A regional grid operator is tendering for a four-wheeled inspection robot for its outdoor substations. Staff now walk each yard to read gauges and look for hot joints, often at night and in rain. The robot must follow a mapped route by itself with a laser scanner, stop at set points, and aim a zoom camera and a thermal camera at equipment on any side, near the ground or overhead. It works among people, so it must notice obstacles and stop safely, and staff must be able to push it clear once it has stopped.

Yards have paved paths, ramps and narrow gates. Battery and cameras must come out on site with hand tools. The robot charges at the operator's existing dock.

The maker is a sheet-metal and machining shop. It can't press large panels, and its tumbler doesn't take long ones.

| Need | Target or limit |
|---|---|
| Volume | 200 a year |
| Length, width, height, cameras in any pose | 1,100 x 700 x 1,200 mm at most |
| Turning circle | 1,300 mm at most |
| Mass | 110 kg at most |
| Ground clearance | 80 mm or more |
| Speed on the level | 1.2 m/s or more |
| Climb and park on a paved ramp | 20° |
| Park on a slope, facing up or down | 12° |
| Patrol on one charge | 5 h |
| Cameras | two, up to 1 kg each |
| View | all round without a stop; 25° below level to 80° above |
| Play in the aim | 0.1° at most |
| Emergency stop on the level | within 0.6 m |
| Hand loads | 300 N at each lifting point; 100 N sideways on the head's fittings |
| Weather | IP54, -10 to 40 °C |
| Dock | two sprung contacts 48 mm apart, working height 80 to 100 mm |

**Design reasoning**

## 1. A hundred kilograms on a 20° ramp

My own mass budget is 88 kg, but the pieces add up to an estimated 99.8 kg, so I calculate with that.

- Ramp: 99.8 x 9.81 x sin 20° = 335 N. If the rear wheels do all the work, each needs 335 x 0.17 / 2 = 28 N m.
- Turning on the spot, with friction of 0.8: 979 N x 0.8 x 0.185 m = 145 N m about the middle. Over four wheels that is 145 / 0.256 / 4 x 0.17 = 24 N m each.

Each wheel gets a 1.27 N m servo motor on a 40:1 reducer. That gives 46 N m at 90% efficiency, and the reducer is rated at 40. At 75 rpm, a 340 mm tyre runs at 1.34 m/s.

## 2. Turning inside 1.3 m

Steered front wheels lose. With the axles 370 mm apart and the inner wheel turned by 30°, the robot would turn about a point 370 / tan 30° = 640 mm beside its inner rear wheel. The outer one stands 512 mm further out, which makes a circle of over 2.3 m. So all four wheels are fixed, and the robot steers by driving its sides at different speeds. Nothing is sprung, so a wheel can lift on rough ground; grip and steering there have to be tried on the buyer's paths.

## 3. Drives that fit across the hull

A straight gear motor doesn't fit. Behind wall and rail, half the hull leaves 172 mm, and the motor alone takes 152. Each motor therefore stands upright on a right-angle reducer.

The axle runs in two 6204 bearings, 27 mm apart between centres. In the worst turn I put half the weight on one wheel, with a side force of 392 N at the tyre. The axle then sees 392 x 0.17 + 490 x 0.0225 = 78 N m at the start of the hub's keyway, or about 120 MPa. With a notch factor of 3 for the keyway that is 360, under the fatigue limit of about 500 for heat-treated 42CrMo4. The aluminium housings are screwed through the 3 mm wall into a 10 mm steel rail, which joins both axles of a side.

## 4. Keeping the nose down

The centre of mass is estimated at 381 mm high and 211 mm ahead of the rear axle. The robot tips backward at atan(211 / 381) = 29°. On 20° the front wheels still carry 180 N. With the 17 kg battery in the middle of the hull that would fall to about 145 N, so the pack stands 80 mm forward. The front bumper is steel and the rear one aluminium.

Forward, the robot tips at 22.6°. Ramps steeper than 15° are therefore taken nose uphill only, at 0.1 m/s, and the robot backs down them.

## 5. Stopping without pitching over

Spring brakes alone would grab at full speed. Instead, the stop button first makes the drivers ramp down at 2 m/s², which takes 1.34² / 4 = 0.45 m. After 1.2 s, delayed relays cut the drivers' power and close the brakes.

The rear brakes hold at least 2 x 1 x 40 / 0.17 = 470 N. The front ones are half as strong, at 235 N, because stronger ones could lift the rear wheels. A sprung key switch frees the brakes for pushing, but only on slopes under 5°. On steeper ramps it could run away from whoever pushes, so there the brief is missed; the buyer must say whether it may stand until it can drive again. The key also fails with a dead controller, or with a flat pack and no charger in the socket; a release that needs neither is still to be designed.

## 6. A hull that opens at the top and both ends

The hull is welded from 3 mm 5052 sheet on a 5 mm floor. A casting of this size would need large patterns, and a tube frame would still need a sealed skin. Deck, nose panel and tail panel close it on foam, squeezed from 3 to 2 mm on spacers. Each bumper comes off with its panel. At their rated torque all four wheels together would push with 4 x 40 / 0.17 = 940 N if the tyres didn't slip first, and the bumpers are laid out for that; a push test has to confirm it.

## 7. Holding the aim with the power off

A planetary drive would need a brake on each head axis. A single-start worm with a lead angle of 4° locks by itself at rest, as friction of 0.1 holds up to 5.7°; creep under the shocks of driving has to be tested. Pan and tilt each have the same worm, 60-tooth bronze wheel, 2:1 belt and NEMA 23 stepper.

- Torque from rest: 0.34 x 120 x 0.4 = 16 N m.
- Two 1 kg cameras ask at most 2 x 9.81 x 0.155 = 3.0 N m of the tilt axis, with their weight right at the windows. The axis is rated at 8.
- Play: the mesh is set to 0.04 mm at a radius of 37.6, which is 0.06°.

Pan has no end stop, so a slip ring sits in the hollow spindle. A fork turns its rotor, which keeps torque off the leads. Steps are counted from home switches. There is no encoder on the output, so a lost step shows only at the next homing; whether the head needs one must be settled before release.

## 8. Cameras beside the head

Each camera has its own sealed housing on a hollow shaft stub. With one cross screw out and its plugs pulled, a housing slides off whole. The zoom window has a wiper, and both windows have heaters.

## 9. Where the scanner stands

Above the head and clear of the tilted cameras, the 185 mm scanner would reach 1,084 + 185 = 1,269 mm, over the limit. It goes on a tower behind the head and looks to the rear. Whether the robot keeps to its mapped route by that view alone is to be tested in a yard. The way ahead is left to ultrasonic sensors, sixteen in all at nose and tail, which slow it and then stop it. The bumpers' switch strips are a last resort: the front one gives way enough only at 0.1 m/s. Anyone whom the ultrasound misses could be hit at full speed, so an outdoor safety laser scanner low at the nose must stop the robot as the button does, but over a field that shrinks with speed, to leave gates and dock passable, and let it drive on once the way is clear. The model that follows doesn't have this scanner, so the brief's safe stop among people is missed, and that holds up the release. Its place, its view through an opening in the front bumper, its fields and its wiring to the stop relays have still to be worked out. Astern and in turns on the spot, the controller keeps the robot's corners to 0.1 m/s, so half a turn takes 18 s.

## 10. Power and leads

The pack stores 36 V x 50 Ah = 1,800 Wh, which is 6 h at 300 W. It feeds an isolator, fuses, a contactor and four drivers. Leads to the head climb inside the pedestal and spindle, and the camera leads run through the tilt shaft. On the head, only the lamp's lead runs outside.

The pack mustn't be charged below 0 °C, so it is bought with a 100 W heater inside, which only the charger feeds, at the dock or through the socket. Its protection board locks charging until the cells are at 5 °C. From -10 °C that takes 17 kg x 1 kJ/kg K x 15 K = 255 kJ, or about an hour if a third of the heat is lost.

The same lock keeps out the current that the motors return in braking. A stop from full speed sets free up to 99.8 x 1.34² / 2 = 90 J. If the converters can't use it fast enough, the voltage rises until the drivers trip, and the robot rolls 1.34 x 1.2 = 1.6 m before the brakes close. A braking resistor on the 36 V rail must take that current; the model doesn't have it yet, and that too holds up the release.

## Making 200 a year

- **Hull, covers, trays, tower:** laser-cut and bent sheet. Long blanks don't fit the tumbler, so their sharp edges have to be rounded with a hand tool. Clinch nuts take most of the machine screws in thin sheet.
- **Top plates, posts, pillars:** 6061 plate and sawn bar.
- **Axles, hubs, worms, bearing housings:** turned.
- **Head body and pan base:** sand cast in A356, then faced and bored.
- **Camera tubes:** extruded, with screw ribs and shaft pad in the section.
- **Pedestal shells:** moulded in ASA in an aluminium tool, with 1° of draft.
- **Antenna boxes and sensor foot:** sintered nylon.
- **Gaskets:** cut from foam and rubber sheet.
- **Bought:** wheels, motors, reducers, electronics, sensors, bearings and seals.

## Assembly

1. Weld and coat the hull; bolt in rails and axle units.
2. Fit charging shoe, controls and loaded trays, then lower in the gear motors.
3. Close nose and tail; fit wheels and deck.
4. Build camera housings and gear frame; set the pan mesh by sliding the frame, and the tilt mesh with shims.
5. Join head, pan base and pillars; fit mast, pedestal shells and tower.
6. Fit skirts, handles, battery and lid.

## Service

- The lid opens on the battery, which is unplugged, freed of its strap, lifted over its tray's lip, drawn back 64 mm and taken out.
- The air filters unscrew from outside.
- A hatch in the head's back brings out its circuit board and opens on the cross screws.

## Check against the brief

| Target | Verdict |
|---|---|
| Volume | not shown yet: no process needs a hard press tool, but the hours to weld, round edges and assemble four robots a week have to be added up |
| Size | met: about 985 x 604 x 1,084 mm, head turned and tilted to its worst |
| Turning circle | met: about 1,140 mm |
| Mass | 99.8 kg by estimate, over my own 88 kg budget; to be weighed once the safety scanner and the braking resistor are in |
| Clearance | met: 89 mm under the charging contacts, which leaves 9 for the tyres to sink |
| Speed | met: 1.34 m/s |
| 20° ramp | met nose uphill: 28 of 40 N m, brakes 470 N against 335 |
| 12° parking | met: 204 N, against 235 from the front brakes alone |
| 5 h | 6 h by calculation; to be tested. 5 h take 83% of the pack, and its maker must say whether it gives that at -10 °C |
| Cameras | met: 3.0 of 8 N m, which leaves room for housings and lamp |
| View | missed in part: pan is endless and tilt runs from -30° to +90°, but near level the tower hides about 30° of the rear from each camera, so the robot has to turn where it stands, which the buyer would have to accept |
| Play | 0.06° in the mesh; whole head to be tested |
| Stop | 0.45 m plus reaction time; to be tested. With the pack under 5 °C it can be over 1.6 m until the braking resistor is in |
| Hand loads | to be tested, above all the deck's edge under the handles. 100 N at a camera's rear end puts 100 x 0.17 = 17 N m on the pan axis, whose worm spring holds 9, so the worm's shift and the tooth stress have to be worked out |
| IP54, temperature | to be tested: the hull breathes through filters, the head's stepper drivers run at an estimated 90 °C, and at -10 °C the dock has to warm the pack for about an hour before it takes charge |
| Dock | contacts met: 48 mm apart, 89 mm high; the buyer has yet to say whether the dock's charger suits a 36 V LiFePO4 pack |

design.py (build123d, millimetres) builds the pieces and their assembly, and ends with product, the parts list, where each made piece names the folder of its shop programs. Its other words: bodies: what moves as one, the first standing still; joins: how the copies of a body hold; joints: a tree, each at 0 in the pose drawn; stops: copies that meet at the end of a range; couples: gears, screws, belts and cables; rolls: how it runs on the floor; cables: drawn only; order: each copy with the way it comes from, and how far; show: about six seconds of the product at work; along: threaded on before the wire is fixed; bends: pressed aside as the other moves; yearly: how many are made in a year; spec: the ratings, loads, sizes and flows of such a product; drives: what moves each axis; tools: tool points with their payload. Part 1 of 6:

FILE: design.py
"""Substation inspection robot: four driven wheels, a pan-tilt head with a zoom and a thermal camera, and a scanner tower.

The nose points to -y, the robot's left is +x, and the origin lies on the floor under the middle of the hull.
"""

import functools
from math import acos, asin, atan, atan2, cos, degrees, hypot, pi, radians, sin, sqrt, tan

from build123d import *


X, Y, Z = Vector(1, 0, 0), Vector(0, 1, 0), Vector(0, 0, 1)
SIDES = (1, -1)  # left, right
PITCH = {3: 0.5, 4: 0.7, 5: 0.8, 6: 1, 8: 1.25, 10: 1.5, 12: 1.75}
CLEAR = {3: 3.4, 4: 4.5, 5: 5.5, 6: 6.6, 8: 9}
CLINCH_HOLE = {4: 5.4, 5: 6.4, 6: 8.7}
SHEET, SKIN = 3, 2  # load-bearing sheet and covers; both are bent at a radius of one thickness
PILOT = 2.8  # for tapping screws 3.5
FOAM_T, LID_GASKET_T, STRAP_PAD_T, HEAD_GASKET_T, GASKET_SHEET = 3, 5, 4, 1.5, 1  # as sold, before they are squeezed
FOAM_GAP, LID_GAP, GASKET, SPACER_D = 2, 3.5, 0.8, 10  # as squeezed; spacers in the foam carry the screws' force
LEAD_HOLE = 14  # for the small grommets
EDGE_BREAK = 0.5  # lead-in on turned ends and bores
SEAL_T, SEAL_D = 1, {4: 8.6, 5: 10}  # bonded seals: steel washers with a rubber lip, under the screws that pass the head's walls

# ---- Wheels: z runs outward along the axle, from the hull's outer face
TYRE_D, TYRE_W, RIM_D, RIM_W, BEAD_D, RIM_T = 340, 92, 190, 62, 152, 2
RIM_PCD, RIM_BOLT = 112, (10, 4)  # the bolts that join the rim's halves; a head's flats and height
TYRE_GROOVES = (-32, -17, 0, 17, 32)  # degrees round the crown
FRONT_AXLE, WHEELBASE, TRACK = -208, 370, 512
REAR_AXLE, AXLE_Z = FRONT_AXLE + WHEELBASE, TYRE_D / 2
HULL_X, HULL_Y, HULL_CUT, HULL_BOTTOM, HULL_TOP, HULL_LIP = 185, 340, 55, 110, 430, 25
RIM_MID = TRACK / 2 - HULL_X
RAIL_T, RAIL_H, RAIL_WINDOW = 10, 100, (256, 76, 20)
RAIL_BACK = -SHEET - RAIL_T
WHEEL_PCD, HOUSING_PCD, SERVO_PCD, HOUSING_FLANGE = 80, 80, 70, 8
AXLE_BEARINGS, AXLE_CLIP, AXLE_SEAL, HUB_END, HUB_WASHER, HUB_LOCK = (-5, 22), 36, 39, 81, 6, 2
AXLE_KEYS = ((16, 5, 25, -30), (20, 6, 25, 61))  # shaft, width, length, middle; DIN 6885 A
REDUCER_RATIO, REDUCER_ELBOW, SERVO_FOOT, SERVO_LENGTH, SERVO_SQUARE = 40, -101, 60, 152, 60
SERVO_PLUGS, BRAKE_PLUG = [(0, s * 12) for s in SIDES], (-17, 0)  # phases and encoder
# Turned pieces, as steps of (diameter, from, to)
HOUSING_OUT = [(60, RAIL_BACK, 0), (96, 0, HOUSING_FLANGE), (60, HOUSING_FLANGE, 46)]
HOUSING_IN = [(50, RAIL_BACK, -9.5), (41, -9.5, AXLE_BEARINGS[0]), (46.98, AXLE_BEARINGS[0], 46)]  # reducer pilot, bearings 6204
HOUSING_GROOVE = (49.5, AXLE_CLIP, AXLE_CLIP + 1.85)  # DIN 472, 47
AXLE_OUT = [(15.98, -48, -9), (26, -9, AXLE_BEARINGS[0]), (20.01, AXLE_BEARINGS[0], AXLE_CLIP - 1), (19.98, AXLE_CLIP - 1, HUB_END - 2), (12, HUB_END - 2, HUB_END + HUB_WASHER + HUB_LOCK + 12)]
AXLE_RELIEF = (9.4, HUB_END - 2, HUB_END + 1)
AXLE_SPACER_OUT, AXLE_SPACER_IN = [(26, 0, 13)], [(20.2, 0, 13)]
HUB_OUT = [(28.4, AXLE_CLIP, AXLE_CLIP + 2), (32, AXLE_CLIP + 2, 52), (42, 52, RIM_MID - 10), (96, RIM_MID - 10, RIM_MID - RIM_T), (40, RIM_MID - RIM_T, HUB_END)]
HUB_IN = [(20, AXLE_CLIP, HUB_END)]

# ---- Hull and what it holds
FLOOR_T, DRAINS = 5, [(-100, e * 300) for e in SIDES]
FLOOR_TOP, WALL_TOP = HULL_BOTTOM + FLOOR_T, HULL_TOP - SHEET
DECK_BOTTOM = HULL_TOP + FOAM_GAP
END_Y = HULL_Y - SHEET - FOAM_GAP
DECK_TOP = DECK_BOTTOM + SHEET
HULL_OPENING = (HULL_X - HULL_LIP, END_Y - HULL_LIP, HULL_CUT - 19)
DECK_SCREWS = [(s * (HULL_X - 16), y) for s in SIDES for y in (-245, -150, -50, 50, 150, 245)] + [(x, s * (END_Y - 16)) for s in SIDES for x in (-70, 70)]
PANEL_Z, PANEL, PANEL_OPENING = 261.5, (254, 292), (214, 244)  # service panels at nose and tail
PANEL_SCREWS = [(s * 118, z) for s in SIDES for z in (-134, 14, 134)] + [(0, e * 134) for e in SIDES]  # all clear of the bumper
HATCH, GROMMET_Y, GROMMET_HOLE = (320, 212), 195, 36
VENTS_AT, VENT_HOLE, FAN_HOLES, FAN_T, FILTER, LOUVRE_PITCH = [(s * 55, 70) for s in SIDES], 56, 50, 25, (70, 14), 8  # in the tail panel
# Leads through the deck's two cable entries, as diameter and place
NOSE_LEADS = dict(ranging=(2.5, 11, 5), left_sonar=(2, 9, -7), right_sonar=(2, 3, -11), head=(6, 3.5, 3), video=(5, -4, 3))
TAIL_LEADS = dict(ranging=(2.5, -12, -2), scanner=(5, 0, 7), scans=(5, 8, 0), radio=(5, 0, -7), weather=(2.5, 7, -6), microphone=(2.5, -7, -6))
STOP_Z, BUTTON_Z, BUTTON_GAP, SOCKET_AT, VENT_AT = 312, 364, 28, (9, 335), (-13, 375)
ISOLATOR_Z, ISOLATOR_DEPTH, ISOLATOR_POLES = 330, 45, 16
# The pack stands close behind the front motors, which gives the nose its weight on a climb; it is drawn back under the hatch to come out
BATTERY, BATTERY_Y, BATTERY_DRAW, BATTERY_TRAY_X, STRAP_SCREW_X = (260, 176, 215), -80, 64, 136, 148
BATTERY_TRAY_WALL, BATTERY_TRAY_WINDOW = 60, (170, 124, 12)
BATTERY_SOCKET_AT, BATTERY_SOCKET, BATTERY_PLUG, BATTERY_WAYS = (-42, 70), (25, 8, 12), (29, 12, 30), (-18, -2, 18)  # half sizes and height; plus, minus, signals
BATTERY_KEY_X, BATTERY_KEY, TRAY_LIP, TRAY_NOTCH = 100, (16, 9, 30), 22, (20, 12)  # a rib on the pack's back, and its notch
BATTERY_TOP = FLOOR_TOP + SHEET + BATTERY[2]
STRAP_FOOT = BATTERY_TOP - 40
BATTERY_SCREWS = [(s * 100, e * 70) for s in SIDES for e in SIDES]
TRAY_W, TRAY_FOOT, TRAY_SCREWS, TRAY_SCREW_Y = 250, 34, (-108, -75, 75, 108), 20
DRIVER_TRAY_Y, POWER_TRAY_Y, COMPUTER_TRAY_Y = 122, -250, 204
DRIVER_TRAY_H, POWER_TRAY_H, COMPUTER_TRAY_H = 230, 225, 270
DRIVER_WINDOW, DRIVER_WINDOW_Z = (140, 28, 10), 127  # for the lower drivers' bus
COMPUTER_WINDOW = (160, 90, 10)  # lets air to the computer's back
# Bought boxes on the trays, as width over the ears, height, depth, and where they stand
DRIVER, DRIVERS_AT = (118, 76, 34), [(s * 63, z) for z in (60, 185) for s in SIDES]
CONVERTER, CONVERTERS_AT = (110, 75, 30), [(s * 60, 85) for s in SIDES]
CONTACTOR, CONTACTOR_AT = (68, 42, 50), (74, 190)
FUSE, FUSE_AT = (140, 40, 35), (-47, 190)
COMPUTER, COMPUTER_AT = (210, 115, 50), (0, 85)
INERTIAL, INERTIAL_AT = (60, 40, 22), (78, 225)
EAR, EAR_T = 12, 3
MAIN_BOARD, MAIN_BOARD_AT, BOARD_T, BOARD_MARGIN, BOARD_LIFT = (170, 90), (-38, 212), 1.6, 4.5, 6
MAIN_BOARD_POSTS = [(0, 22), (0, BOARD_MARGIN - MAIN_BOARD[1] / 2)]  # besides the corners
# Plugs on the main board: along its upper edge from the robot's left, then those that stand on its face, inlet and computer link
MAIN_PLUGS_X, MAIN_PLUGS_Y = dict(battery=-70, contactor=-58, drivers=-43, head=-25, brakes=-9, scanner=2, rear_sonar=14, front_sonar=27, front_edge=49, rear_edge=58, imu=70), 40
MAIN_PLUGS_AT = {**{name: (x, MAIN_PLUGS_Y) for name, x in MAIN_PLUGS_X.items()}, **dict(stop=(-78, -15), start=(-78, 8), release=(-78, 22), fan=(78, 10), inlet=(-55, -40), link=(50, -40))}
SHOE, SHOE_Y, SHOE_SCREWS, CONTACT, CONTACT_X, CONTACT_SCREWS = (124, 60, 14), -307, (52, 13), (20, 60, 10), 24, 10  # charging contacts
SHOE_CORNER, SHOE_SLOT, SHOE_COUNTERBORE = 6, (CONTACT[0] + 0.4, 4), (10, 5)
SHOE_PLINTH, PLINTH_H, SLEEVE_HOLE, SPRING_WASHER = (74, 40, 6), 10, 8.2, 0.5  # keeps the live screws above the floor and any water on it

# ---- Bumpers, both drawn ahead of the nose: corner and tip of the edge, its height, the band below it, the slope above it,
# how far the slope runs at the tip and at the crease, and the middle tongue's foot, top width and run
FRONT_BUMPER = dict(corner=(156, 473), tip=(282, 424), z=226, band=54, slope=38, tip_run=22, run=42, foot=122, tongue=78, reach=90)
REAR_BUMPER = dict(corner=(156, 462), tip=(275, 432), z=198, band=26, slope=17, tip_run=26, run=50, foot=140, tongue=120, reach=120)
BUMPER_SLOTS, BUMPER_SLOT = (-55, -33, -11, 11, 33, 55), (80, 3)
CARRIER_X, CARRIER_Z, CARRIER_SCREWS = 100, (150, 222), [(s * 70, z) for s in SIDES for z in (166, 206)]
BUMPER_SONAR_ALONG, BUMPER_SONAR_Z, BUMPER_SONAR_LEAD = 28, 205, (-400, 196)
SPLICE_LEG, SPLICE_MARGIN = 16, (3, 7)  # behind the mitres of the band: leg, room below and above
FRONT_EDGE, REAR_EDGE = (12, 9), (22, 18)  # safety edges: height, depth

# ---- Blue cover: every facet leans 45 degrees
COVER_X, COVER_Y, COVER_CUT, COVER_BOTTOM, COVER_RISE = 224, 373, 76, 410, 90
COVER_DIAGONAL = (COVER_X + COVER_Y - COVER_CUT) / sqrt(2)
SKIRT_END, SKIRT_TOP_END = 118, 131
WINDOW_R, WINDOW_Z, WINDOW_X = 23, 451, (-80, 0, 80)
FIXING_Z, SKIRT_SCREWS, HANDLE_Y, HANDLE_HOLES, KNOB_Y = 422, (-72, 0, 72), 204, 96, 78
STAY_Y, STAY_Z, STAY_X = 220, 484, 120
LID_Y, LID_TOP, LID_PAD, KNOB_SLOT = 116, 460, 4, (11, 7)  # the slots let the lid sink onto its gasket
SONAR_Y, SONAR_DIAGONAL, SONAR_Z, SONAR_FOOT = 300, 295, 460, [(s * 42, -283) for s in SIDES]
RANGER, RANGER_AT, RANGER_RISER = (90, 56, 24), (62, -198), 16  # the transducers' controller, on the deck under each top plate; where its leads rise
BAR, BAR_THREAD, POSTS = 20, 18, [(s * 106, y) for s in SIDES for y in (150, 246)]
PLATE_BOTTOM, PLATE_T, PLATE_X, PLATE_Y, PLATE_CUT = COVER_BOTTOM + COVER_RISE + 1, 8, 136, (123, 294), 30
PLATE_TOP = PLATE_BOTTOM + PLATE_T
POST_H = PLATE_BOTTOM - DECK_TOP
WEB_X, WEB_WINDOW, WEB_WINDOW_Z = (178, 116), (120, 26, 12), 28  # half the width at foot and top
RADIO_BOX_X, RADIO_BOX_Y, RADIO_BOX_TOP, RADIO_BOX_SCREWS, RADIO_BOX_SCREW_Z = (156, 198), (172, 252), 552, (164, 260), 458
RADIO_LID_MARGIN = 5

# ---- Pedestal, about the pan axis
PAN_Y = FRONT_AXLE
PEDESTAL_X, PEDESTAL_Y, PEDESTAL_TOP, PLASTIC_WALL, DRAFT, SEAM = 89, 85, 673, 3, 1, 0.2
WING_X, WING_Z, WING_CUT, PORTS, PORT_Z = 177, (577, 632), 17, (-136, -80, 80, 136), 603
FRONT_PILLARS, REAR_PILLARS, SHELL_SCREW_Z = [(s * 56, -40) for s in SIDES], [(s * 36, 58) for s in SIDES], (545, 640)
SHELL_BOTTOM = PLATE_TOP + 1  # the gap drains, and clears the gate's stump
SHELL_ROOT = PLASTIC_WALL / 2  # radius at the root of wings and bosses
SHELL_LEDGE, LEDGE_T, SHUT_OFF = 7, 2, 5  # a ledge runs round the shells' foot; its edges and those of the mast's notch lean so many degrees from the pull
MAST_D, MAST_T, BASE_Z = 160, 10, 675
BASE_D, BASE_FLANGE, BASE_SQUARE, BASE_H, BASE_PCD, BASE_HUB, BASE_WALL, BASE_RIB = 158, 9, 110, 65, 134, 37, 6, 17

# ---- Head body: z from its underside, y from the pan axis
PAN, HEAD_Z = 26, 755
HEAD_X, HEAD_MID, HEAD_PANEL, HEAD_BARREL, HEAD_STEP, HEAD_H, HEAD_R, HEAD_WALL = 92, 20, 96, 119, (55, 77), 210, 85, 4
HEAD_FLOOR_T, HEAD_RIM, HEAD_LIP, HEAD_SHIM = 8, 81, 6, (8, 1)
HEAD_FOOT = HEAD_FLOOR_T + HEAD_SHIM[1]
HEAD_SCREWS = [(s * 86.5, HEAD_MID + y) for s in SIDES for y in (-80, 0, 80)]
HEAD_DOWELS, DOWEL, DRYER_AT, DRYER_THREAD, HEAD_VENT_AT = [(s * 86.5, HEAD_MID + s * 40) for s in SIDES], 4, (60, -34), (16, 1.5), (-60, -34)
# The hatch in the head's back: its pad, opening and screws, its middle, and the depth of its frame
HEAD_HATCH, HATCH_OPENING, HATCH_SCREWS = (140, 92, 6), (120, 72, 8), [(x, e * 41) for x in (-65, 0, 65) for e in SIDES]
HATCH_Y, HATCH_Z, HATCH_FRAME, HATCH_THREAD = HEAD_MID + HEAD_BARREL + 1, 126, 13, 9
HATCH_GAP, HATCH_SPACER_D = 1, 6  # the cover stands on six spacers in its foam gasket
LOOP_Y, LOOP_TOP = (89, 116), 148  # the loops in the head board's lower leads: their two legs, and their top
TILT_Z, TILT_SEAT, TILT_BOSS, TILT_RANGE = 129, 72, 66, (-35, 95)  # from stop to stop; the controller keeps 5 degrees off each
MODULE, WHEEL_TEETH, WORM_D, WHEEL_W, BACKLASH = 1.25, 60, 17.5, 12, 0.02
LEAD_ANGLE = degrees(asin(MODULE / WORM_D))
LEAD = pi * MODULE / cos(radians(LEAD_ANGLE))
WHEEL_D = WHEEL_TEETH * LEAD / pi
CENTRES = (WHEEL_D + WORM_D) / 2
HOB_D, THROAT_DEPTH, TOOTH_W = 1.1 * WORM_D, 0.7, 8  # the hob is a tenth larger than the worm, which leaves room for the grease
HOB_ANGLE = degrees(asin(MODULE / HOB_D))
WORM_Z = TILT_Z - CENTRES
WHEEL_BORE, GEAR_PCD, GEAR_FLANGE, GEAR_FLANGE_T, TILT_WHEEL_TURN = 46, 57, 66, 8, -4 * 360 / WHEEL_TEETH
MOTOR_OFFSET, MOTOR_DROP = 6, 42  # for a belt of 177, with all four of a motor's screws clear of the worm's pulley
WORMS_X = (-CENTRES, 52)  # pan, tilt
MOTORS_X = (WORMS_X[0] + MOTOR_OFFSET, WORMS_X[1] - MOTOR_OFFSET)
MOTOR_Z = WORM_Z - MOTOR_DROP
NEMA_HOLES, NEMA_PILOT, NEMA_SQUARE, NEMA_LENGTH = 47.14, 38.1, 56.4, 41  # NEMA 23
GEAR_PLATE_T, FRONT_PLATE_T, GEAR_PLATE_X, FRONT_PLATE_Y, REAR_PLATE_Y, GEAR_PLATE_SCREWS = 8, 10, (-70, 75), -50, 82, (-54, 3, 58)
FRAME_HOLE, FRAME_COUNTERBORE = 4.8, (10, 3.5)  # the gear frame slides on the floor, to set the pan worm's mesh
PULLEY_Y, PULLEY_TEETH, BELT_PITCH, BELT_W, PULLEY_SCREW = 93, (20, 40), 3, 6, 11.5  # HTD 3M
HEAD_BOARD, STANDOFF_D = (110, 66), 4.2
STEPPER_CHIPS, HEAT_PAD = [(-s * 44, 9) for s in SIDES], (18, 18, 6.5)  # pan, tilt; a pad behind each leads its heat into the hatch cover
HEAD_PLUGS_AT = dict(pan=(-44, -12), pan_home=(-30, -12), supply=(-13, -12), video=(8, -12), tilt_home=(28, -12), tilt=(44, -12),
                     zoom=(-24, 27), zoom_video=(-7, 27), thermal_video=(7, 27), thermal=(20, 27))
GEAR_PLATE_TOP, HEAD_THREAD = WORM_Z + 21, 10
CHEEK_SCREW_Z, CHEEK_THREAD, CHEEK_WINDOW, CHEEK_RELIEF = (27, WORM_Z + 15.5), 9, (84, 36, 12), (70, 15)
PLATE_WINDOW, PLATE_WINDOW_Z = (108, 36, 8), 44
TILT_BORE, TILT_GROOVE, PAN_PILOT = 46.98, (49.5, TILT_SEAT - 1.85, TILT_SEAT), 72  # bearings 6005 against circlips DIN 472, 47
# Bearings 6900: the rear one is fixed; the front one slides, and a wave spring behind it takes up the worm's end float
REAR_SEAT, FRONT_SEAT, WORM_SHOULDER, WORM_SPRING = (21.99, 6), (22.02, 8), 18, (17.5, 21.5, 2)
MOTOR_BORE, MOTOR_RECESS, MOTOR_HOLE = 24, (NEMA_PILOT + 1.4, 2), 5.2  # with play round pilot and screws, to tension the belts
WHEEL_SEAT = WORM_Z - WHEEL_W / 2
TILT_WHEEL_SEAT = WORMS_X[1] - WHEEL_W / 2
# Homing: the pan switch finds the edge of a notch in the spindle's flange, the tilt switch a step of a steel cam
HOME_GAP, HOME_LENGTHS, HOME_NOTCH = 0.5, (30, 50), (10, 5)
TILT_CAM_T, TILT_CAM_R, TILT_LUG = 6, (27, GEAR_FLANGE / 2, 39), 20  # radius below level, above level, and over the lugs; a lug's degrees
TILT_CAM_FACE = TILT_WHEEL_SEAT - GEAR_FLANGE_T - TILT_CAM_T
TILT_STOP_X, TILT_STOP_H, TILT_STOP_FOOT, TILT_STOP_NOSE, TILT_STOP_SCREWS = TILT_CAM_FACE + TILT_CAM_T / 2, 16, (30, 16), (14, GEAR_FLANGE / 2 + 1.5), 10
PAN_BEARINGS, PAN_CLIP, PAN_HOUSING_PCD, SLIP_RING_PCD, SPINDLE_TOP = (5, 38), 52, 82, 35, 90
BASE_TOP = BASE_Z + BASE_H - HEAD_Z
NUT_FACE = BASE_Z + BASE_HUB - HEAD_Z
PAN_HOUSING_OUT, PAN_HOUSING_IN = [(92, -7, 0), (PAN_PILOT - 0.05, 0, 57)], [(55, -7, PAN_BEARINGS[0]), (61.98, PAN_BEARINGS[0], 57)]  # seal 42x55, bearings 6007
PAN_HOUSING_GROOVE = (65, PAN_CLIP, PAN_CLIP + 2.15)  # DIN 472, 62
PAN_O_RING, PAN_O_GROOVE = (68, 2), (68.9, 2.6, 5.3)
PAN_SPACER_OUT, PAN_SPACER_IN = [(61.9, 0, 19)], [(56, 0, 19)]
SPINDLE_SPACER_OUT, SPINDLE_SPACER_IN = [(42, 0, 19)], [(35.1, 0, 19)]  # takes the nut's force past the balls
NECK_OUT, NECK_IN = [(42, BASE_TOP, PAN_BEARINGS[0])], [(35.1, BASE_TOP, PAN_BEARINGS[0])]
SPINDLE_OUT = [(30, NUT_FACE - 11, NUT_FACE + 2), (34.94, NUT_FACE + 2, PAN_BEARINGS[0] + 1), (35.01, PAN_BEARINGS[0] + 1, PAN_CLIP), (42, PAN_CLIP, WHEEL_SEAT - GEAR_FLANGE_T),
               (GEAR_FLANGE, WHEEL_SEAT - GEAR_FLANGE_T, WHEEL_SEAT), (WHEEL_BORE - 0.04, WHEEL_SEAT, SPINDLE_TOP)]
SPINDLE_IN = [(16, NUT_FACE - 11, SPINDLE_TOP - 50), (23, SPINDLE_TOP - 50, SPINDLE_TOP - 2), (24.4, SPINDLE_TOP - 2, SPINDLE_TOP)]
SLIP_RING_O_RING = (22, 1.5)  # in the last step of the bore
ROTOR_TOP, ROTOR_TAB = 10, (3, 13, 5)  # the slip ring's rotor: its end over the spindle; its drive tab's width, reach and height
SLIP_RING_TURN = -15  # the stator's screws stand on both sides of the tab, which leaves room for the driver
FORK_Z, FORK_PLAY, FORK_LEAD_IN, FORK_SCREW_X = SPINDLE_TOP + 6, 0.8, 1, 6  # the fork that turns it; play a side on the tab
FORK_W, FORK_SHOULDER, FORK_TIP = 36, 4, (14, 5)  # width at the foot; a shoulder's side; the tip's width and distance from the pan axis
FORK_NOTCH, FORK_RELIEF = FORK_W + 0.3, 7  # its seat in the front gear plate, and the reliefs in that seat's corners
SPINDLE_RELIEF, SPINDLE_KEY, SPINDLE_NUT = (27.7, NUT_FACE - 1, NUT_FACE + 2), (35, 6, 18, NUT_FACE + 15), 9
WORM_OUT = [(10.01, FRONT_PLATE_Y - 6, FRONT_PLATE_Y), (13, FRONT_PLATE_Y, -14), (WORM_D + 2 * MODULE, -14, 34), (13, 34, REAR_PLATE_Y),
            (10.01, REAR_PLATE_Y, REAR_PLATE_Y + 7), (9.98, REAR_PLATE_Y + 7, PULLEY_Y + 15)]
WORM_FLAT = (4.4, PULLEY_Y + 7, PULLEY_Y + 15)
WHEEL_OUT, WHEEL_IN = [(WHEEL_D + 2 * (MODULE + THROAT_DEPTH), 0, WHEEL_W)], [(WHEEL_BORE, 0, WHEEL_W)]
SLEEVE_END = TILT_BOSS - 4  # room for the scatter of the cast bosses
SLEEVE_OUT = [(36, -SLEEVE_END, TILT_WHEEL_SEAT - GEAR_FLANGE_T), (GEAR_FLANGE, TILT_WHEEL_SEAT - GEAR_FLANGE_T, TILT_WHEEL_SEAT), (WHEEL_BORE - 0.04, TILT_WHEEL_SEAT, SLEEVE_END)]
SLEEVE_IN, SLEEVE_FLAT, SLEEVE_WINDOW = [(25, -SLEEVE_END, SLEEVE_END)], 17, 20
CROSS_HOLE = 6  # lets the sleeve float along the stubs, until the worm has centred the wheel's throat
CROSS_AT, CROSS_DOWEL_L, STUB_SLOT = 16, 10, (DOWEL + 0.02, 18)  # cross screws and dowels, from the middle; the slot's width and end

# ---- Camera housings: y along the line of sight, from the tilt axis
LENS_X, CAM_R, CAM_CREASE, CAM_BOTTOM, CAM_FLAT, CAM_WALL, TUBE_WALL = 171, 70, -31, -72, 40, 3, 2
CAM_FACE, CAP_T, HOOD, CAM_END, REAR_CAP_T = -155, 8, 32, 150, 20
TUBE_Y = (CAM_FACE + CAP_T + GASKET, CAM_END - REAR_CAP_T - GASKET)
HOOD_LEAN = degrees(atan((HOOD - 1) / (CAM_R - CAM_BOTTOM)))
CAP_SCREWS = [(s * x, z) for s in SIDES for x, z in ((55.5, 26), (51.5, -42.5))]
CAM_PAD, CAM_SPOT, CAM_RIB, STUB_PCD, STUB_SPOT, STUB_PILOT, CAP_THREAD = 57, 65, 61, 44, 58, 24, 14
# Outlines, as (offset from the tube's outside, corner radius)
CAM_OUTSIDE, HOOD_INSIDE, REAR_RIM, REAR_CROWN, REAR_POCKET = (0, 3), (-CAM_WALL, 8), (1.5, 5), (-1.5, 8), (-5, 6.5)
REAR_CHAMFER, REAR_COUNTERBORE, REAR_BOSS = 2, (8, 10), 13
GLASS_D, GLASS_T, GERMANIUM_D, APERTURE = 84, 4, 50, 76
GLASS_SEAT = GLASS_D + 0.4
HEATER = (62, 74, 0.4)  # a foil ring behind each window
SHIELD_LINES, SHIELD_Z, SHIELD_LINE = ((1, -105, 120), (-1, -130, -45)), -3, (3, 0.5)  # side, from, to; height; width, depth
STUB_FACE = LENS_X - CAM_SPOT
STUB_OUT = [(24.98, SLEEVE_WINDOW / 2, TILT_SEAT - 1), (24.99, TILT_SEAT - 1, TILT_SEAT + 12), (30, TILT_SEAT + 12, STUB_FACE - 6), (56, STUB_FACE - 6, STUB_FACE), (STUB_PILOT - 0.05, STUB_FACE, STUB_FACE + 7)]  # slides through its bearing
STUB_IN = [(14, STUB_OUT[0][1], STUB_OUT[-1][2])]
STUB_DOWEL_SLOT = (DOWEL + 1, STUB_SLOT[0])  # long toward the axis, so that the pilot centres and the dowel only clocks
STUB_O_RING, STUB_O_GROOVE = (21.5, 1.5), (21.7, STUB_FACE + 2.5, STUB_FACE + 4.7)
BEZEL_OUT, BEZEL_IN = [(GLASS_D, 0, GLASS_T)], [(GERMANIUM_D - 4, 0, 1.5), (GERMANIUM_D + 0.2, 1.5, GLASS_T)]
WIPER_AT, WIPER_SCREWS, WIPER_PARK, WIPER_LENGTH, WIPER_SWEEP, WIPER_BUSH, WIPER_CASE = (-54, -14), 12, 25, 74, 75, 7, 12
WIPER_SHAFT, WIPER_HUB, BLADE_START, BLADE_PRESS = 4, (10, 1, 9), 18, 0.3
ZOOM_FOOT, ZOOM_SCREWS, MOUNT_SCREWS, MOUNT_THREAD = -32, (-118, -72), [(s * 31, z) for s in SIDES for z in (-43, -57)], 5
MOUNT_SHELF, MOUNT_WEB, MOUNT_TAB = (44, 90), (30, 16), (16, 24)  # width and length; depth at the cap and at the tail; width and height
THERMAL_SCREWS, RISER = (-76, -34, 8), (20, 30, 110)
FLOOD_Z, FLOOD_D, FLOOD_Y, FLOOD_SEAT, FLOOD_SCREWS, FLOOD_TAIL, GLAND_Y = 107, 56, (-135, 8), 69, (28, 46), 14, 88
FLOOD_POST = (FLOOD_TAIL, 22, 34)
FLOOD_FLAT = (FLOOD_SCREWS[0] - 9, GLAND_Y + 12)

# ---- Tower
TOWER_X, TOWER_Y, TOWER_CUT, TOWER_TOP, TOWER_KNEE, TOWER_NECK, TOWER_CHEEK = 76, (138, 242), 16, 945, 755, 200, 222
TOWER_SHELF, TRAY_PLAY, SCANNER_SHIM = 724, 0.5, 1  # a niche for the scanner's plugs; room a side for tray and scanner
TRAY_BUSH = (5.3, 7, SKIN + TRAY_PLAY)  # goes in from outside, and carries a screw's force across that room
SCANNER_SOCKET_X, SCANNER_SOCKET, SCANNER_PLUG, SHELF_HOLE = 45, (12, 12), (15, 24, 22), 22  # M12 sockets and angled plugs
SCANNER_LEADS = dict(scanner=(5, -3.2, 0), scans=(5, 3.2, 0))
TOWER_FOOT, FOOT_SCREW_Y, FOOT_SCREW_Z, FOOT_BOLT_Y, FOOT_THREAD = (15, 40, 76), (172, 226), 536, (186, 212), 15
TOWER_TRAY_Y, TOWER_TRAY_Z, TOWER_SCREW_Y, TOWER_SCREW_Z = 190, (705, 930), 172, (728, 912)
RADIO, RADIO_Z, RADIO_WINDOW = (110, 140, 28), 825, (76, 160, 12)
SCANNER_Y, SCANNER_Z, SCANNER_SCREWS = 355, (762, 947), [(213, 930), (222, 815)]
ANTENNA_STUD, ANTENNA_SEAT, COAX_SOCKET, COAX_PLUG = (12, 11), 4, (6.35, 7), (8, 14)  # hollow stud M12 x 1; the wall under it; SMA socket and plug
POD_Y, POD_Z, POD_OUT, POD_SCREWS = (176, 238), (582, 655), 50, [(y, z) for y in (182, 232) for z in (594, 643)]
WEATHER_Y, WEATHER_D, WEATHER_Z, WEATHER_FOOT, WEATHER_WALL, WEATHER_SEAT = 108, 54, (615, 768), (578, 33), 5, 8
WEATHER_STAY, WEATHER_RIBS = (58, 18, 20), (11, 9)  # width, height and half the screws' span; count and pitch
MICROPHONE_Z, MICROPHONE_HOLES = 684, 56
TOWER_PLUG_Z, TOWER_PLUG = 870, (8, 12)  # closes the hole over the radio's reset button: hole and head


# ======================================================================== Features
def facing(point, normal, x_dir=None):
    """A place on a face, with z pointing out of it."""
    return Plane(origin=point, z_dir=normal, x_dir=x_dir).location


def circle_of(count, d, z=0, start=45):
    return [Rot(0, 0, start + 360 * k / count) * Pos(d / 2, 0, z) for k in range(count)]


def lifted(places, by):
    return [place * Pos(0, 0, by) for place in places]


def behind(places, depth):
    """The same places on the far face of a wall."""
    return [place * Pos(0, 0, -depth) * Rot(180, 0, 0) for place in places]


def within(frames, places):
    return [frame * place for frame in (frames if isinstance(frames, list) else [frames]) for place in places]


def block(xs, ys, zs, mode=Mode.ADD):
    with Locations([(sum(xs) / 2, sum(ys) / 2, sum(zs) / 2)]):
        Box(abs(xs[1] - xs[0]), abs(ys[1] - ys[0]), abs(zs[1] - zs[0]), mode=mode)


def bosses(places, d, height, mode=Mode.ADD):
    with Locations(*places):
        Cylinder(d / 2, height, align=(Align.CENTER, Align.CENTER, Align.MIN), mode=mode)


def barrel(d, z0, z1, mode=Mode.ADD):
    bosses([Pos(0, 0, z0)], d, z1 - z0, mode)


def holes(places, d, depth):
    bosses(lifted(places, -depth), d, depth, Mode.SUBTRACT)


def tapped(places, d, depth):
    """Blind threads, with the tap drill's run-out and point under them."""
    core, deep = d - PITCH[d], depth + 2 * PITCH[d]
    holes(places, d, depth)
    holes(places, core, deep)
    with Locations(*behind(places, deep)):
        Cone(core / 2, 0, core / 2 / tan(radians(59)), align=(Align.CENTER, Align.CENTER, Align.MIN), mode=Mode.SUBTRACT)


def countersunk(places, d, depth):
    """Clearance holes for ISO 10642 screws."""
    holes(places, CLEAR[d], depth)
    with Locations(*places):
        Cone(d / 2, 1.12 * d, 0.62 * d, align=(Align.CENTER, Align.CENTER, Align.MAX), mode=Mode.SUBTRACT)


def lead_in(places, d):
    with Locations(*places):
        Cone(d / 2, d / 2 + EDGE_BREAK, EDGE_BREAK, align=(Align.CENTER, Align.CENTER, Align.MAX), mode=Mode.SUBTRACT)


def prism(plane, corners, depth, radius=0, mode=Mode.ADD):
    with BuildSketch(plane) as sketch:
        Polygon(*corners, align=None)
        if radius:
            fillet(sketch.vertices(), radius)
    extrude(sketch.sketch, depth, dir=plane.z_dir, mode=mode)


def window(place, size, depth):
    """An opening of (width, height, corner radius)."""
    with BuildSketch(Plane(place)) as opening:
        RectangleRounded(*size)
    extrude(opening.sketch, -depth, mode=Mode.SUBTRACT)


def spun(corners, radius=0, mode=Mode.ADD):
    """Revolves an outline of (r, z) about z."""
    with BuildSketch(Plane.XZ) as sketch:
        Polygon(*corners, align=None)
        if radius:
            fillet(sketch.vertices(), radius)
    revolve(sketch.sketch, Axis.Z, mode=mode)


def contour(steps, inside=False):
    """(r, z) along steps of (diameter, from, to), with a lead-in on each edge that stands out."""
    way, points = -1 if inside else 1, []
    for k, (d, z0, z1) in enumerate(steps):
        ends = []
        for z, inward, other in ((z0, 1, k - 1), (z1, -1, k + 1)):
            stands_out = not 0 <= other < len(steps) or way * (d - steps[other][0]) > 3 * EDGE_BREAK
            ends.append([(d / 2 - way * EDGE_BREAK, z), (d / 2, z + inward * EDGE_BREAK)] if stands_out else [(d / 2, z)])
        points += ends[0] + ends[1][::-1]
    return points


def turned(outside, inside=None):
    spun(contour(outside) + (contour(inside, True)[::-1] if inside else [(0, outside[-1][2]), (0, outside[0][1])]))


def ring(bore, outside, z0, z1, mode=Mode.ADD):
    spun([(bore / 2, z0), (outside / 2, z0), (outside / 2, z1), (bore / 2, z1)], mode=mode)


def key_place(key):
    """The floor of a shaft's key seat, which faces +x."""
    shaft, width, _, middle = key
    return facing((shaft / 2 - width / 2 - 0.5, 0, middle), X, Z)


def key_seat(key):
    with BuildSketch(Plane(key_place(key))) as seat:
        SlotOverall(key[2], key[1])
    extrude(seat.sketch, key[1], mode=Mode.SUBTRACT)


def keyway_top(key):
    return key[0] / 2 + key[1] / 2 - 0.2


def keyway(key, z0, z1):
    block((0, keyway_top(key)), (-key[1] / 2, key[1] / 2), (z0, z1), Mode.SUBTRACT)


def octagon(x, y, cut):
    return [(x, y - cut), (x - cut, y), (cut - x, y), (-x, y - cut), (-x, cut - y), (cut - x, -y), (x - cut, -y), (x, cut - y)]


def corners_of(size, margin):
    return [(s * (size[0] / 2 - margin), e * (size[1] / 2 - margin)) for s in SIDES for e in SIDES]


def folded(t, outward, *facets):
    """Sheet of thickness t, bent at a radius of t. Each facet lists the corners of one skin, which on the first facet
    looks outward; every later facet begins with the two corners at which it hangs on an earlier one."""
    facets = [[Vector(p) for p in facet] for facet in facets]
    middles = [sum(facet, Vector()) / len(facet) for facet in facets]
    normals, flats, bends = [Vector(outward).normalized()], list(facets), []

    def trimmed(corners, origin, inward):
        kept = []
        for p, q in zip(corners, corners[1:] + corners[:1]):
            u, v = (p - origin).dot(inward), (q - origin).dot(inward)
            kept += [p] * (u > 0) + ([p + (q - p) * (u / (u - v))] if (u > 0) != (v > 0) else [])
        return kept

    for child, (a, b, *_) in enumerate(facets[1:], 1):
        along = (b - a).normalized()
        parent = next(k for k in range(child) if sum((p - a).cross(along).length < 1e-4 for p in facets[k]) >= 2)
        back, on = (((middles[k] - a) - along * (middles[k] - a).dot(along)).normalized() for k in (parent, child))
        angle, axis = acos(-back.dot(on)), on.cross(back).normalized()
        convex = on.dot(normals[parent]) < 0
        normals.append(normals[parent].rotate(Axis((0, 0, 0), axis), degrees(angle)))
        setback = (2 * t if convex else t) * tan(angle / 2)
        for k, way in ((parent, back), (child, on)):
            flats[k] = trimmed(flats[k], a + way * setback, way)
        bends.append((parent, child, a + back * setback, a + on * setback, along, axis, angle, convex))
    for parent, child, start, end, along, axis, angle, convex in bends:
        edges = [[(i, (p - origin).dot(along)) for i, p in enumerate(flats[k]) if (p - origin).cross(along).length < 1e-4] for k, origin in ((parent, start), (child, end))]
        span = max(min(s for _, s in edge) for edge in edges), min(max(s for _, s in edge) for edge in edges)
        for k, origin, edge in zip((parent, child), (start, end), edges):
            for (i, s), limit in ((corner, limit) for corner in edge for limit in span):
                if abs(s - limit) < 0.6:
                    flats[k][i] = origin + along * limit
        p, q, down = start + along * span[0], start + along * span[1], normals[parent] * -t
        revolve(Face(Wire.make_polygon([p, q, q + down, p + down])), Axis(p + down * (2 if convex else -1), axis), degrees(angle))
    for flat, normal in zip(flats, normals):
        extrude(Face(Wire.make_polygon(flat)), t, dir=-normal)


def flange(a, b, reach):
    """The facet that stands on the edge a to b."""
    return [Vector(a), Vector(b), Vector(b) + reach, Vector(a) + reach]


def mirrored(points):
    return [Vector(-Vector(p).X, Vector(p).Y, Vector(p).Z) for p in points]


# ======================================================================== Wheels and their drives
AXLES = [facing((s * HULL_X, y, AXLE_Z), X * s, Z) for y in (FRONT_AXLE, REAR_AXLE) for s in SIDES]
HOUSING_SCREWS = circle_of(6, HOUSING_PCD, HOUSING_FLANGE, 30)
REDUCER_SCREWS = circle_of(4, SERVO_PCD, HOUSING_FLANGE)
WHEEL_BOLTS = circle_of(4, WHEEL_PCD, RIM_MID + RIM_T)
SERVO_SEAT = facing((SERVO_FOOT, 0, REDUCER_ELBOW), X, Z)
VALVE = facing((-BEAD_D / 2 - 3, 0, -3), X + Z)


def make_axle_housing():
    with BuildPart() as housing:
        turned(HOUSING_OUT, HOUSING_IN)
        barrel(*HOUSING_GROOVE, Mode.SUBTRACT)
        holes(HOUSING_SCREWS, CLEAR[6], HOUSING_FLANGE)
        holes(REDUCER_SCREWS, CLEAR[5], HOUSING_FLANGE)
    return housing.part


def make_axle():
    with BuildPart() as axle:
        turned(AXLE_OUT)
        ring(AXLE_RELIEF[0], 14, *AXLE_RELIEF[1:], Mode.SUBTRACT)
        for key in AXLE_KEYS:
            key_seat(key)
    return axle.part


def make_axle_spacer():
    with BuildPart() as spacer:
        turned(AXLE_SPACER_OUT, AXLE_SPACER_IN)
    return spacer.part


def make_hub():
    with BuildPart() as hub:
        turned(HUB_OUT, HUB_IN)
        keyway(AXLE_KEYS[1], AXLE_CLIP, HUB_END)
        holes(WHEEL_BOLTS, 8, 14)
    return hub.part


def make_rim():
    """A 6 inch rim of two pressed halves, which come bolted together."""
    seat, lip, top = BEAD_D / 2, RIM_D / 2, RIM_W / 2
    with BuildPart() as rim:
        spun([(20.2, 0), (seat - 11, 0), (seat, 11), (seat, top), (lip - 4, top), (lip, top + 4), (lip - 1.5, top + 5.5), (lip - 5, top + RIM_T),
              (seat - RIM_T, top + RIM_T), (seat - RIM_T, 12), (seat - 12, RIM_T), (20.2, RIM_T)], 0.8)
        with BuildSketch(Plane.XY.offset(RIM_T)):
            with PolarLocations(RIM_PCD / 2, 4, 45):
                RegularPolygon(RIM_BOLT[0] / 2, 6, major_radius=False)
        extrude(amount=RIM_BOLT[1])
        mirror(about=Plane.XY)
        holes(circle_of(4, WHEEL_PCD, RIM_T), CLEAR[8], 2 * RIM_T)
        bosses([VALVE], 8, 20, Mode.SUBTRACT)
    return rim.part


def make_tyre():
    """Ribbed tyre, drawn as one with its inner tube and valve."""
    crown, half, seat, bead, wall, crown_r = TYRE_D / 2, TYRE_W / 2, BEAD_D / 2, RIM_W / 2, 6, 58
    round_crown = lambda angle, r=crown_r: (crown - crown_r + r * cos(radians(angle)), r * sin(radians(angle)))
    with BuildPart() as tyre:
        with BuildSketch(Plane.XZ) as section:
            with BuildLine():
                ThreePointArc(round_crown(-42), round_crown(0), round_crown(42))
                for s in SIDES:
                    ThreePointArc(round_crown(s * 42), (crown - 38, s * half), (RIM_D / 2 + 1, s * (bead + 3)))
                    Polyline((RIM_D / 2 + 1, s * (bead + 3)), (RIM_D / 2 - 3, s * bead), (seat, s * bead), (seat, 0))
            make_face()
            with Locations((crown - 44, 0)):
                Ellipse(44 - wall - 2, half - wall, mode=Mode.SUBTRACT)
            with Locations(*[round_crown(angle, crown_r - 0.6) for angle in TYRE_GROOVES]):
                Circle(2, mode=Mode.SUBTRACT)
        revolve(section.sketch, Axis.Z)
        bosses([VALVE], 7.7, 26)
        bosses(lifted([VALVE], 26), 9, 10)
    return tyre.part


def make_reducer():
    """Right-angle planetary reducer, frame 60."""
    half = SERVO_SQUARE / 2
    with BuildPart() as case:
        prism(Plane.XY.offset(RAIL_BACK - 14), octagon(half + 1, half + 1, 3), 14)
        barrel(49.96, RAIL_BACK, RAIL_BACK + 3)
        barrel(SERVO_SQUARE, REDUCER_ELBOW + half, RAIL_BACK - 14)
        prism(Plane(SERVO_SEAT), octagon(half + 1, half + 1, 3), -SERVO_FOOT - half - 1)
        barrel(25.4, REDUCER_ELBOW - 12, RAIL_BACK + 3, Mode.SUBTRACT)
        barrel(48.2, REDUCER_ELBOW + 11.2, REDUCER_ELBOW + 19.6, Mode.SUBTRACT)
        holes([SERVO_SEAT], 22.4, SERVO_FOOT)
        holes([SERVO_SEAT], 50, 4)
        holes(circle_of(4, SERVO_PCD, RAIL_BACK), 5, 12)
        holes(within(SERVO_SEAT, circle_of(4, SERVO_PCD)), 5, 12)
    return case.part


def make_reducer_output():
    with BuildPart() as output:
        barrel(25.3, REDUCER_ELBOW - 11.9, AXLE_OUT[0][2])
        barrel(48, REDUCER_ELBOW + 11.4, REDUCER_ELBOW + 19.5)
        barrel(16, AXLE_OUT[0][1] - 2, 0, Mode.SUBTRACT)
        keyway(AXLE_KEYS[0], AXLE_OUT[0][1] - 2, 0)
    return output.part


def make_reducer_input():
    with BuildPart() as coupling:
        barrel(22.3, 12.9 - SERVO_FOOT, -3.1)
        barrel(14, -30, 0, Mode.SUBTRACT)
        block((0, 9.2), (-2.5, 2.5), (-30, 0), Mode.SUBTRACT)
    return coupling.part


def make_wheel_motor():
    """Servo motor, frame 60, with its brake and encoder under the rear cap."""
    half = SERVO_SQUARE / 2
    with BuildPart() as motor:
        prism(Plane.XY, octagon(half, half, 2), 8)
        prism(Plane.XY.offset(8), octagon(half, half, 18), SERVO_LENGTH - 30)
        barrel(56, SERVO_LENGTH - 22, SERVO_LENGTH)
        barrel(49.96, -3, 0)
        bosses([Pos(x, y, SERVO_LENGTH) for x, y in SERVO_PLUGS], 14, 8)
        bosses([Pos(*BRAKE_PLUG, SERVO_LENGTH)], 10, 8)
        barrel(14.1, -3, SERVO_LENGTH - 10, Mode.SUBTRACT)
        barrel(28.2, 14.9, 85.1, Mode.SUBTRACT)
        holes(circle_of(4, SERVO_PCD, 8), CLEAR[5], 8)
    return motor.part


def make_wheel_rotor():
    with BuildPart() as rotor:
        barrel(14, -30, SERVO_LENGTH - 10.1)
        barrel(28, 15, 85)
        block((0, 9), (-2.5, 2.5), (-28, -8))  # its key
    return rotor.part


# ======================================================================== Hull
CORNER = facing((HULL_X - HULL_CUT / 2, HULL_Y - HULL_CUT / 2, 0), X + Y, Y - X)  # the left rear corner; y is up
STOP_PLACE, BUTTON_PLACES = CORNER * Pos(0, STOP_Z), [CORNER * Pos(s * BUTTON_GAP / 2, BUTTON_Z) for s in SIDES]  # start, release

ISOLATOR_PLACE = facing((HULL_CUT / 2 - HULL_X, HULL_Y - HULL_CUT / 2, ISOLATOR_Z), Y - X, -X - Y)  # the right rear corner; y is up
SOCKET_PLACE, VENT_PLACE = facing((HULL_X, *SOCKET_AT), X, Y), facing((-HULL_X, *VENT_AT), -X)
ENDS = [Location(), Rot(0, 0, 180)]  # nose, tail
CARRIER_PLACES = [facing((x, -HULL_Y, z), -Y) for x, z in CARRIER_SCREWS]
END_FACE = facing((0, -END_Y, PANEL_Z), -Y, X)
PANEL_HOLES = [Pos(*spot) for spot in PANEL_SCREWS]
PANELS = within(ENDS, lifted([END_FACE], FOAM_GAP))
VENTS, FAN_SCREWS = [Pos(*spot, SHEET) for spot in VENTS_AT], circle_of(4, FAN_HOLES * sqrt(2))
FILTER_PLACES, FAN_TURN = within(PANELS[1], VENTS), Rot(0, 0, 45)  # the fan is turned, so that it has screws of its own between the filter's
FAN_PLACE = FILTER_PLACES[0] * FAN_TURN
DRAIN_PLACES = [facing((x, y, HULL_BOTTOM), -Z) for x, y in DRAINS]
DECK_HOLES = [Pos(*spot, HULL_TOP) for spot in DECK_SCREWS]
CARRIER_LEADS = [facing((s * CARRIER_X, *BUMPER_SONAR_LEAD), X * s) for s in SIDES]
BAY, DRIVER_TRAY, POWER_TRAY = Pos(0, BATTERY_Y), Pos(0, DRIVER_TRAY_Y, FLOOR_TOP), Pos(0, POWER_TRAY_Y, FLOOR_TOP)
COMPUTER_TRAY = Pos(0, COMPUTER_TRAY_Y, FLOOR_TOP) * Rot(0, 0, 180)
TRAY_FEET = [Pos(x, -TRAY_SCREW_Y, SHEET) for x in TRAY_SCREWS]
BATTERY_FEET, STRAP_HOLES = [Pos(*spot, FLOOR_TOP + SHEET) for spot in BATTERY_SCREWS], [Pos(s * STRAP_SCREW_X, 0, STRAP_FOOT) for s in SIDES]
BATTERY_PLUG_PLACE = BAY * Pos(*BATTERY_SOCKET_AT, BATTERY_TOP)
SHOE_PLACE = Pos(0, SHOE_Y, HULL_BOTTOM - GASKET)
SHOE_WINDOW = (SHOE_PLINTH[0] + 2, SHOE_PLINTH[1] + 2, SHOE_PLINTH[2] + 1)
SHOE_HOLES = [Pos(s * SHOE_SCREWS[0], e * SHOE_SCREWS[1]) for s in SIDES for e in SIDES]
CONTACT_HOLES = [Pos(0, e * CONTACT_SCREWS) for e in SIDES]
CONTACT_PLACES = [Pos(s * CONTACT_X, 0, SHOE_SLOT[1] - SHOE[2]) for s in SIDES]
SLEEVE_LENGTH = SHOE[2] - SHOE_SLOT[1] + PLINTH_H
TERMINALS = lifted(within(CONTACT_PLACES, CONTACT_HOLES), SLEEVE_LENGTH)


def axle_holes(side, pilot, thread):
    axles = [axle for axle in AXLES if axle.position.X * side > 0]
    for places, d in (([Pos(0, 0, HOUSING_FLANGE)], pilot), (HOUSING_SCREWS, thread), (REDUCER_SCREWS, CLEAR[5])):
        holes(within(axles, places), d, HOUSING_FLANGE - RAIL_BACK)


def make_hull_floor():
    with BuildPart() as floor:
        prism(Plane.XY.offset(HULL_BOTTOM), octagon(HULL_X, HULL_Y, HULL_CUT), FLOOR_T, 2 * SHEET)
        holes(lifted(within([DRIVER_TRAY, POWER_TRAY, COMPUTER_TRAY], TRAY_FEET) + within(BAY, BATTERY_FEET), -SHEET), CLEAR[5], FLOOR_T)
        holes(lifted(within(SHOE_PLACE, SHOE_HOLES), GASKET + FLOOR_T), CLINCH_HOLE[5], FLOOR_T)
        holes(DRAIN_PLACES, 12, FLOOR_T)
        with BuildSketch(Plane.XY.offset(HULL_BOTTOM)):  # for the charging shoe's plinth
            with Locations((0, SHOE_Y)):
                RectangleRounded(*SHOE_WINDOW)
        extrude(amount=FLOOR_T, mode=Mode.SUBTRACT)
    return floor.part


def make_hull_rim():
    """Welded on all four walls: one unbroken seat for the deck's gasket."""
    with BuildPart() as rim:
        prism(Plane.XY.offset(WALL_TOP), octagon(HULL_X, HULL_Y, HULL_CUT), SHEET, 2 * SHEET)
        prism(Plane.XY.offset(WALL_TOP), octagon(*HULL_OPENING), SHEET, 2 * SHEET, Mode.SUBTRACT)
        holes(DECK_HOLES, CLINCH_HOLE[5], SHEET)
    return rim.part


def hull_side(side):
    x, y = side * HULL_X, HULL_Y - HULL_CUT
    folded(SHEET, X * side, flange((x, -y, FLOOR_TOP), (x, y, FLOOR_TOP), Z * (WALL_TOP - FLOOR_TOP)),
           *[flange((x, e * y, FLOOR_TOP), (x, e * y, WALL_TOP), Vector(-side, e, 0) * HULL_CUT) for e in SIDES])
    axle_holes(side, 60.3, CLEAR[6])


def make_left_hull_side():
    with BuildPart() as wall:
        hull_side(1)
        holes([STOP_PLACE], 22.4, SHEET)
        holes(BUTTON_PLACES, 16.3, SHEET)
        holes([SOCKET_PLACE], 30.4, SHEET)
    return wall.part


def make_right_hull_side():
    with BuildPart() as wall:
        hull_side(-1)
        holes([VENT_PLACE], 12, SHEET)
        holes([ISOLATOR_PLACE], 30.4, SHEET)
    return wall.part


def make_hull_end():
    """The frame behind a service panel."""
    x = HULL_X - HULL_CUT + HULL_Y - END_Y - SHEET * sqrt(2)
    with BuildPart() as frame:
        block((-x, x), (-END_Y, SHEET - END_Y), (FLOOR_TOP, WALL_TOP))
        with BuildSketch(Plane(END_FACE)):
            RectangleRounded(*PANEL_OPENING, 10)
        extrude(amount=-SHEET, mode=Mode.SUBTRACT)
        holes(within(END_FACE, PANEL_HOLES), CLINCH_HOLE[5], SHEET)
    return frame.part


def end_panel():
    """Closes the hull from corner to corner, and comes off with its bumper, which is screwed to it from inside."""
    with BuildSketch() as outline:
        RectangleRounded(*PANEL, 2)
    extrude(outline.sketch, SHEET)
    holes(lifted(PANEL_HOLES, SHEET), CLEAR[5], SHEET)
    holes([Pos(x, z - PANEL_Z, SHEET) for x, z in CARRIER_SCREWS], CLEAR[6], SHEET)
    holes([Pos(0, sum(CARRIER_Z) / 2 - PANEL_Z, SHEET)], 12.4, SHEET)


def make_nose_panel():
    with BuildPart() as panel:
        end_panel()
    return panel.part


def make_tail_panel():
    with BuildPart() as panel:
        end_panel()
        holes(VENTS, VENT_HOLE, SHEET)
        holes(within(VENTS, FAN_SCREWS), CLINCH_HOLE[4], SHEET)
        countersunk(within(VENTS[0] * FAN_TURN, FAN_SCREWS), 4, SHEET)
    return panel.part


def make_panel_gasket():
    with BuildPart() as gasket:
        with BuildSketch():
            RectangleRounded(*PANEL, 2)
            RectangleRounded(*PANEL_OPENING, 10, mode=Mode.SUBTRACT)
        extrude(amount=FOAM_T)
        holes(lifted(PANEL_HOLES, FOAM_T), SPACER_D, FOAM_T)
    return gasket.part


def make_side_rail():
    """Carries both axles of one side, behind the wall."""
    with BuildPart() as rail:
        with BuildSketch(Plane.YZ.offset(HULL_X + RAIL_BACK)):
            with Locations((FRONT_AXLE + WHEELBASE / 2, AXLE_Z)):
                RectangleRounded(WHEELBASE + RAIL_H + 4, RAIL_H, 24)
                RectangleRounded(*RAIL_WINDOW, mode=Mode.SUBTRACT)
        extrude(amount=RAIL_T)
        axle_holes(1, 60.3, 6)
    return rail.part


def make_deck_gasket():
    with BuildPart() as gasket:
        prism(Plane.XY, octagon(HULL_X - 1, END_Y - 1, HULL_CUT - 6), FOAM_T, 6)
        prism(Plane.XY, octagon(*HULL_OPENING), FOAM_T, 6, Mode.SUBTRACT)
        holes([Pos(x, y, FOAM_T) for x, y in DECK_SCREWS], SPACER_D, FOAM_T)
    return gasket.part


def on_tray(at):
    return facing((at[0], -SHEET, at[1]), -Y, X)


def ears_of(size):
    """The fixing holes of a bought box, on its tray."""
    return [Pos(s * (size[0] - EAR) / 2, e * (size[1] / 2 - 12)) for s in SIDES for e in SIDES] if size[1] > 100 else [Pos(s * (size[0] - EAR) / 2, 0) for s in SIDES]


def board_holes(size):
    return [Pos(x, y) for x, y in corners_of(size, BOARD_MARGIN) + MAIN_BOARD_POSTS * (size == MAIN_BOARD)]


def tray(height, *units):
    """An upright tray whose foot and boxes lie toward -y."""
    edge = (-TRAY_W / 2, 0, 0), (TRAY_W / 2, 0, 0)
    folded(SHEET, Y, flange(*edge, Z * height), flange(*edge, Y * -TRAY_FOOT))
    holes(TRAY_FEET, CLINCH_HOLE[5], SHEET)
    for size, at in units:
        holes(within(on_tray(at), ears_of(size)), CLINCH_HOLE[4], SHEET)


def make_driver_tray():
    with BuildPart() as plate:
        tray(DRIVER_TRAY_H, *[(DRIVER, at) for at in DRIVERS_AT])
        window(on_tray((0, DRIVER_WINDOW_Z)), DRIVER_WINDOW, SHEET)
    return plate.part
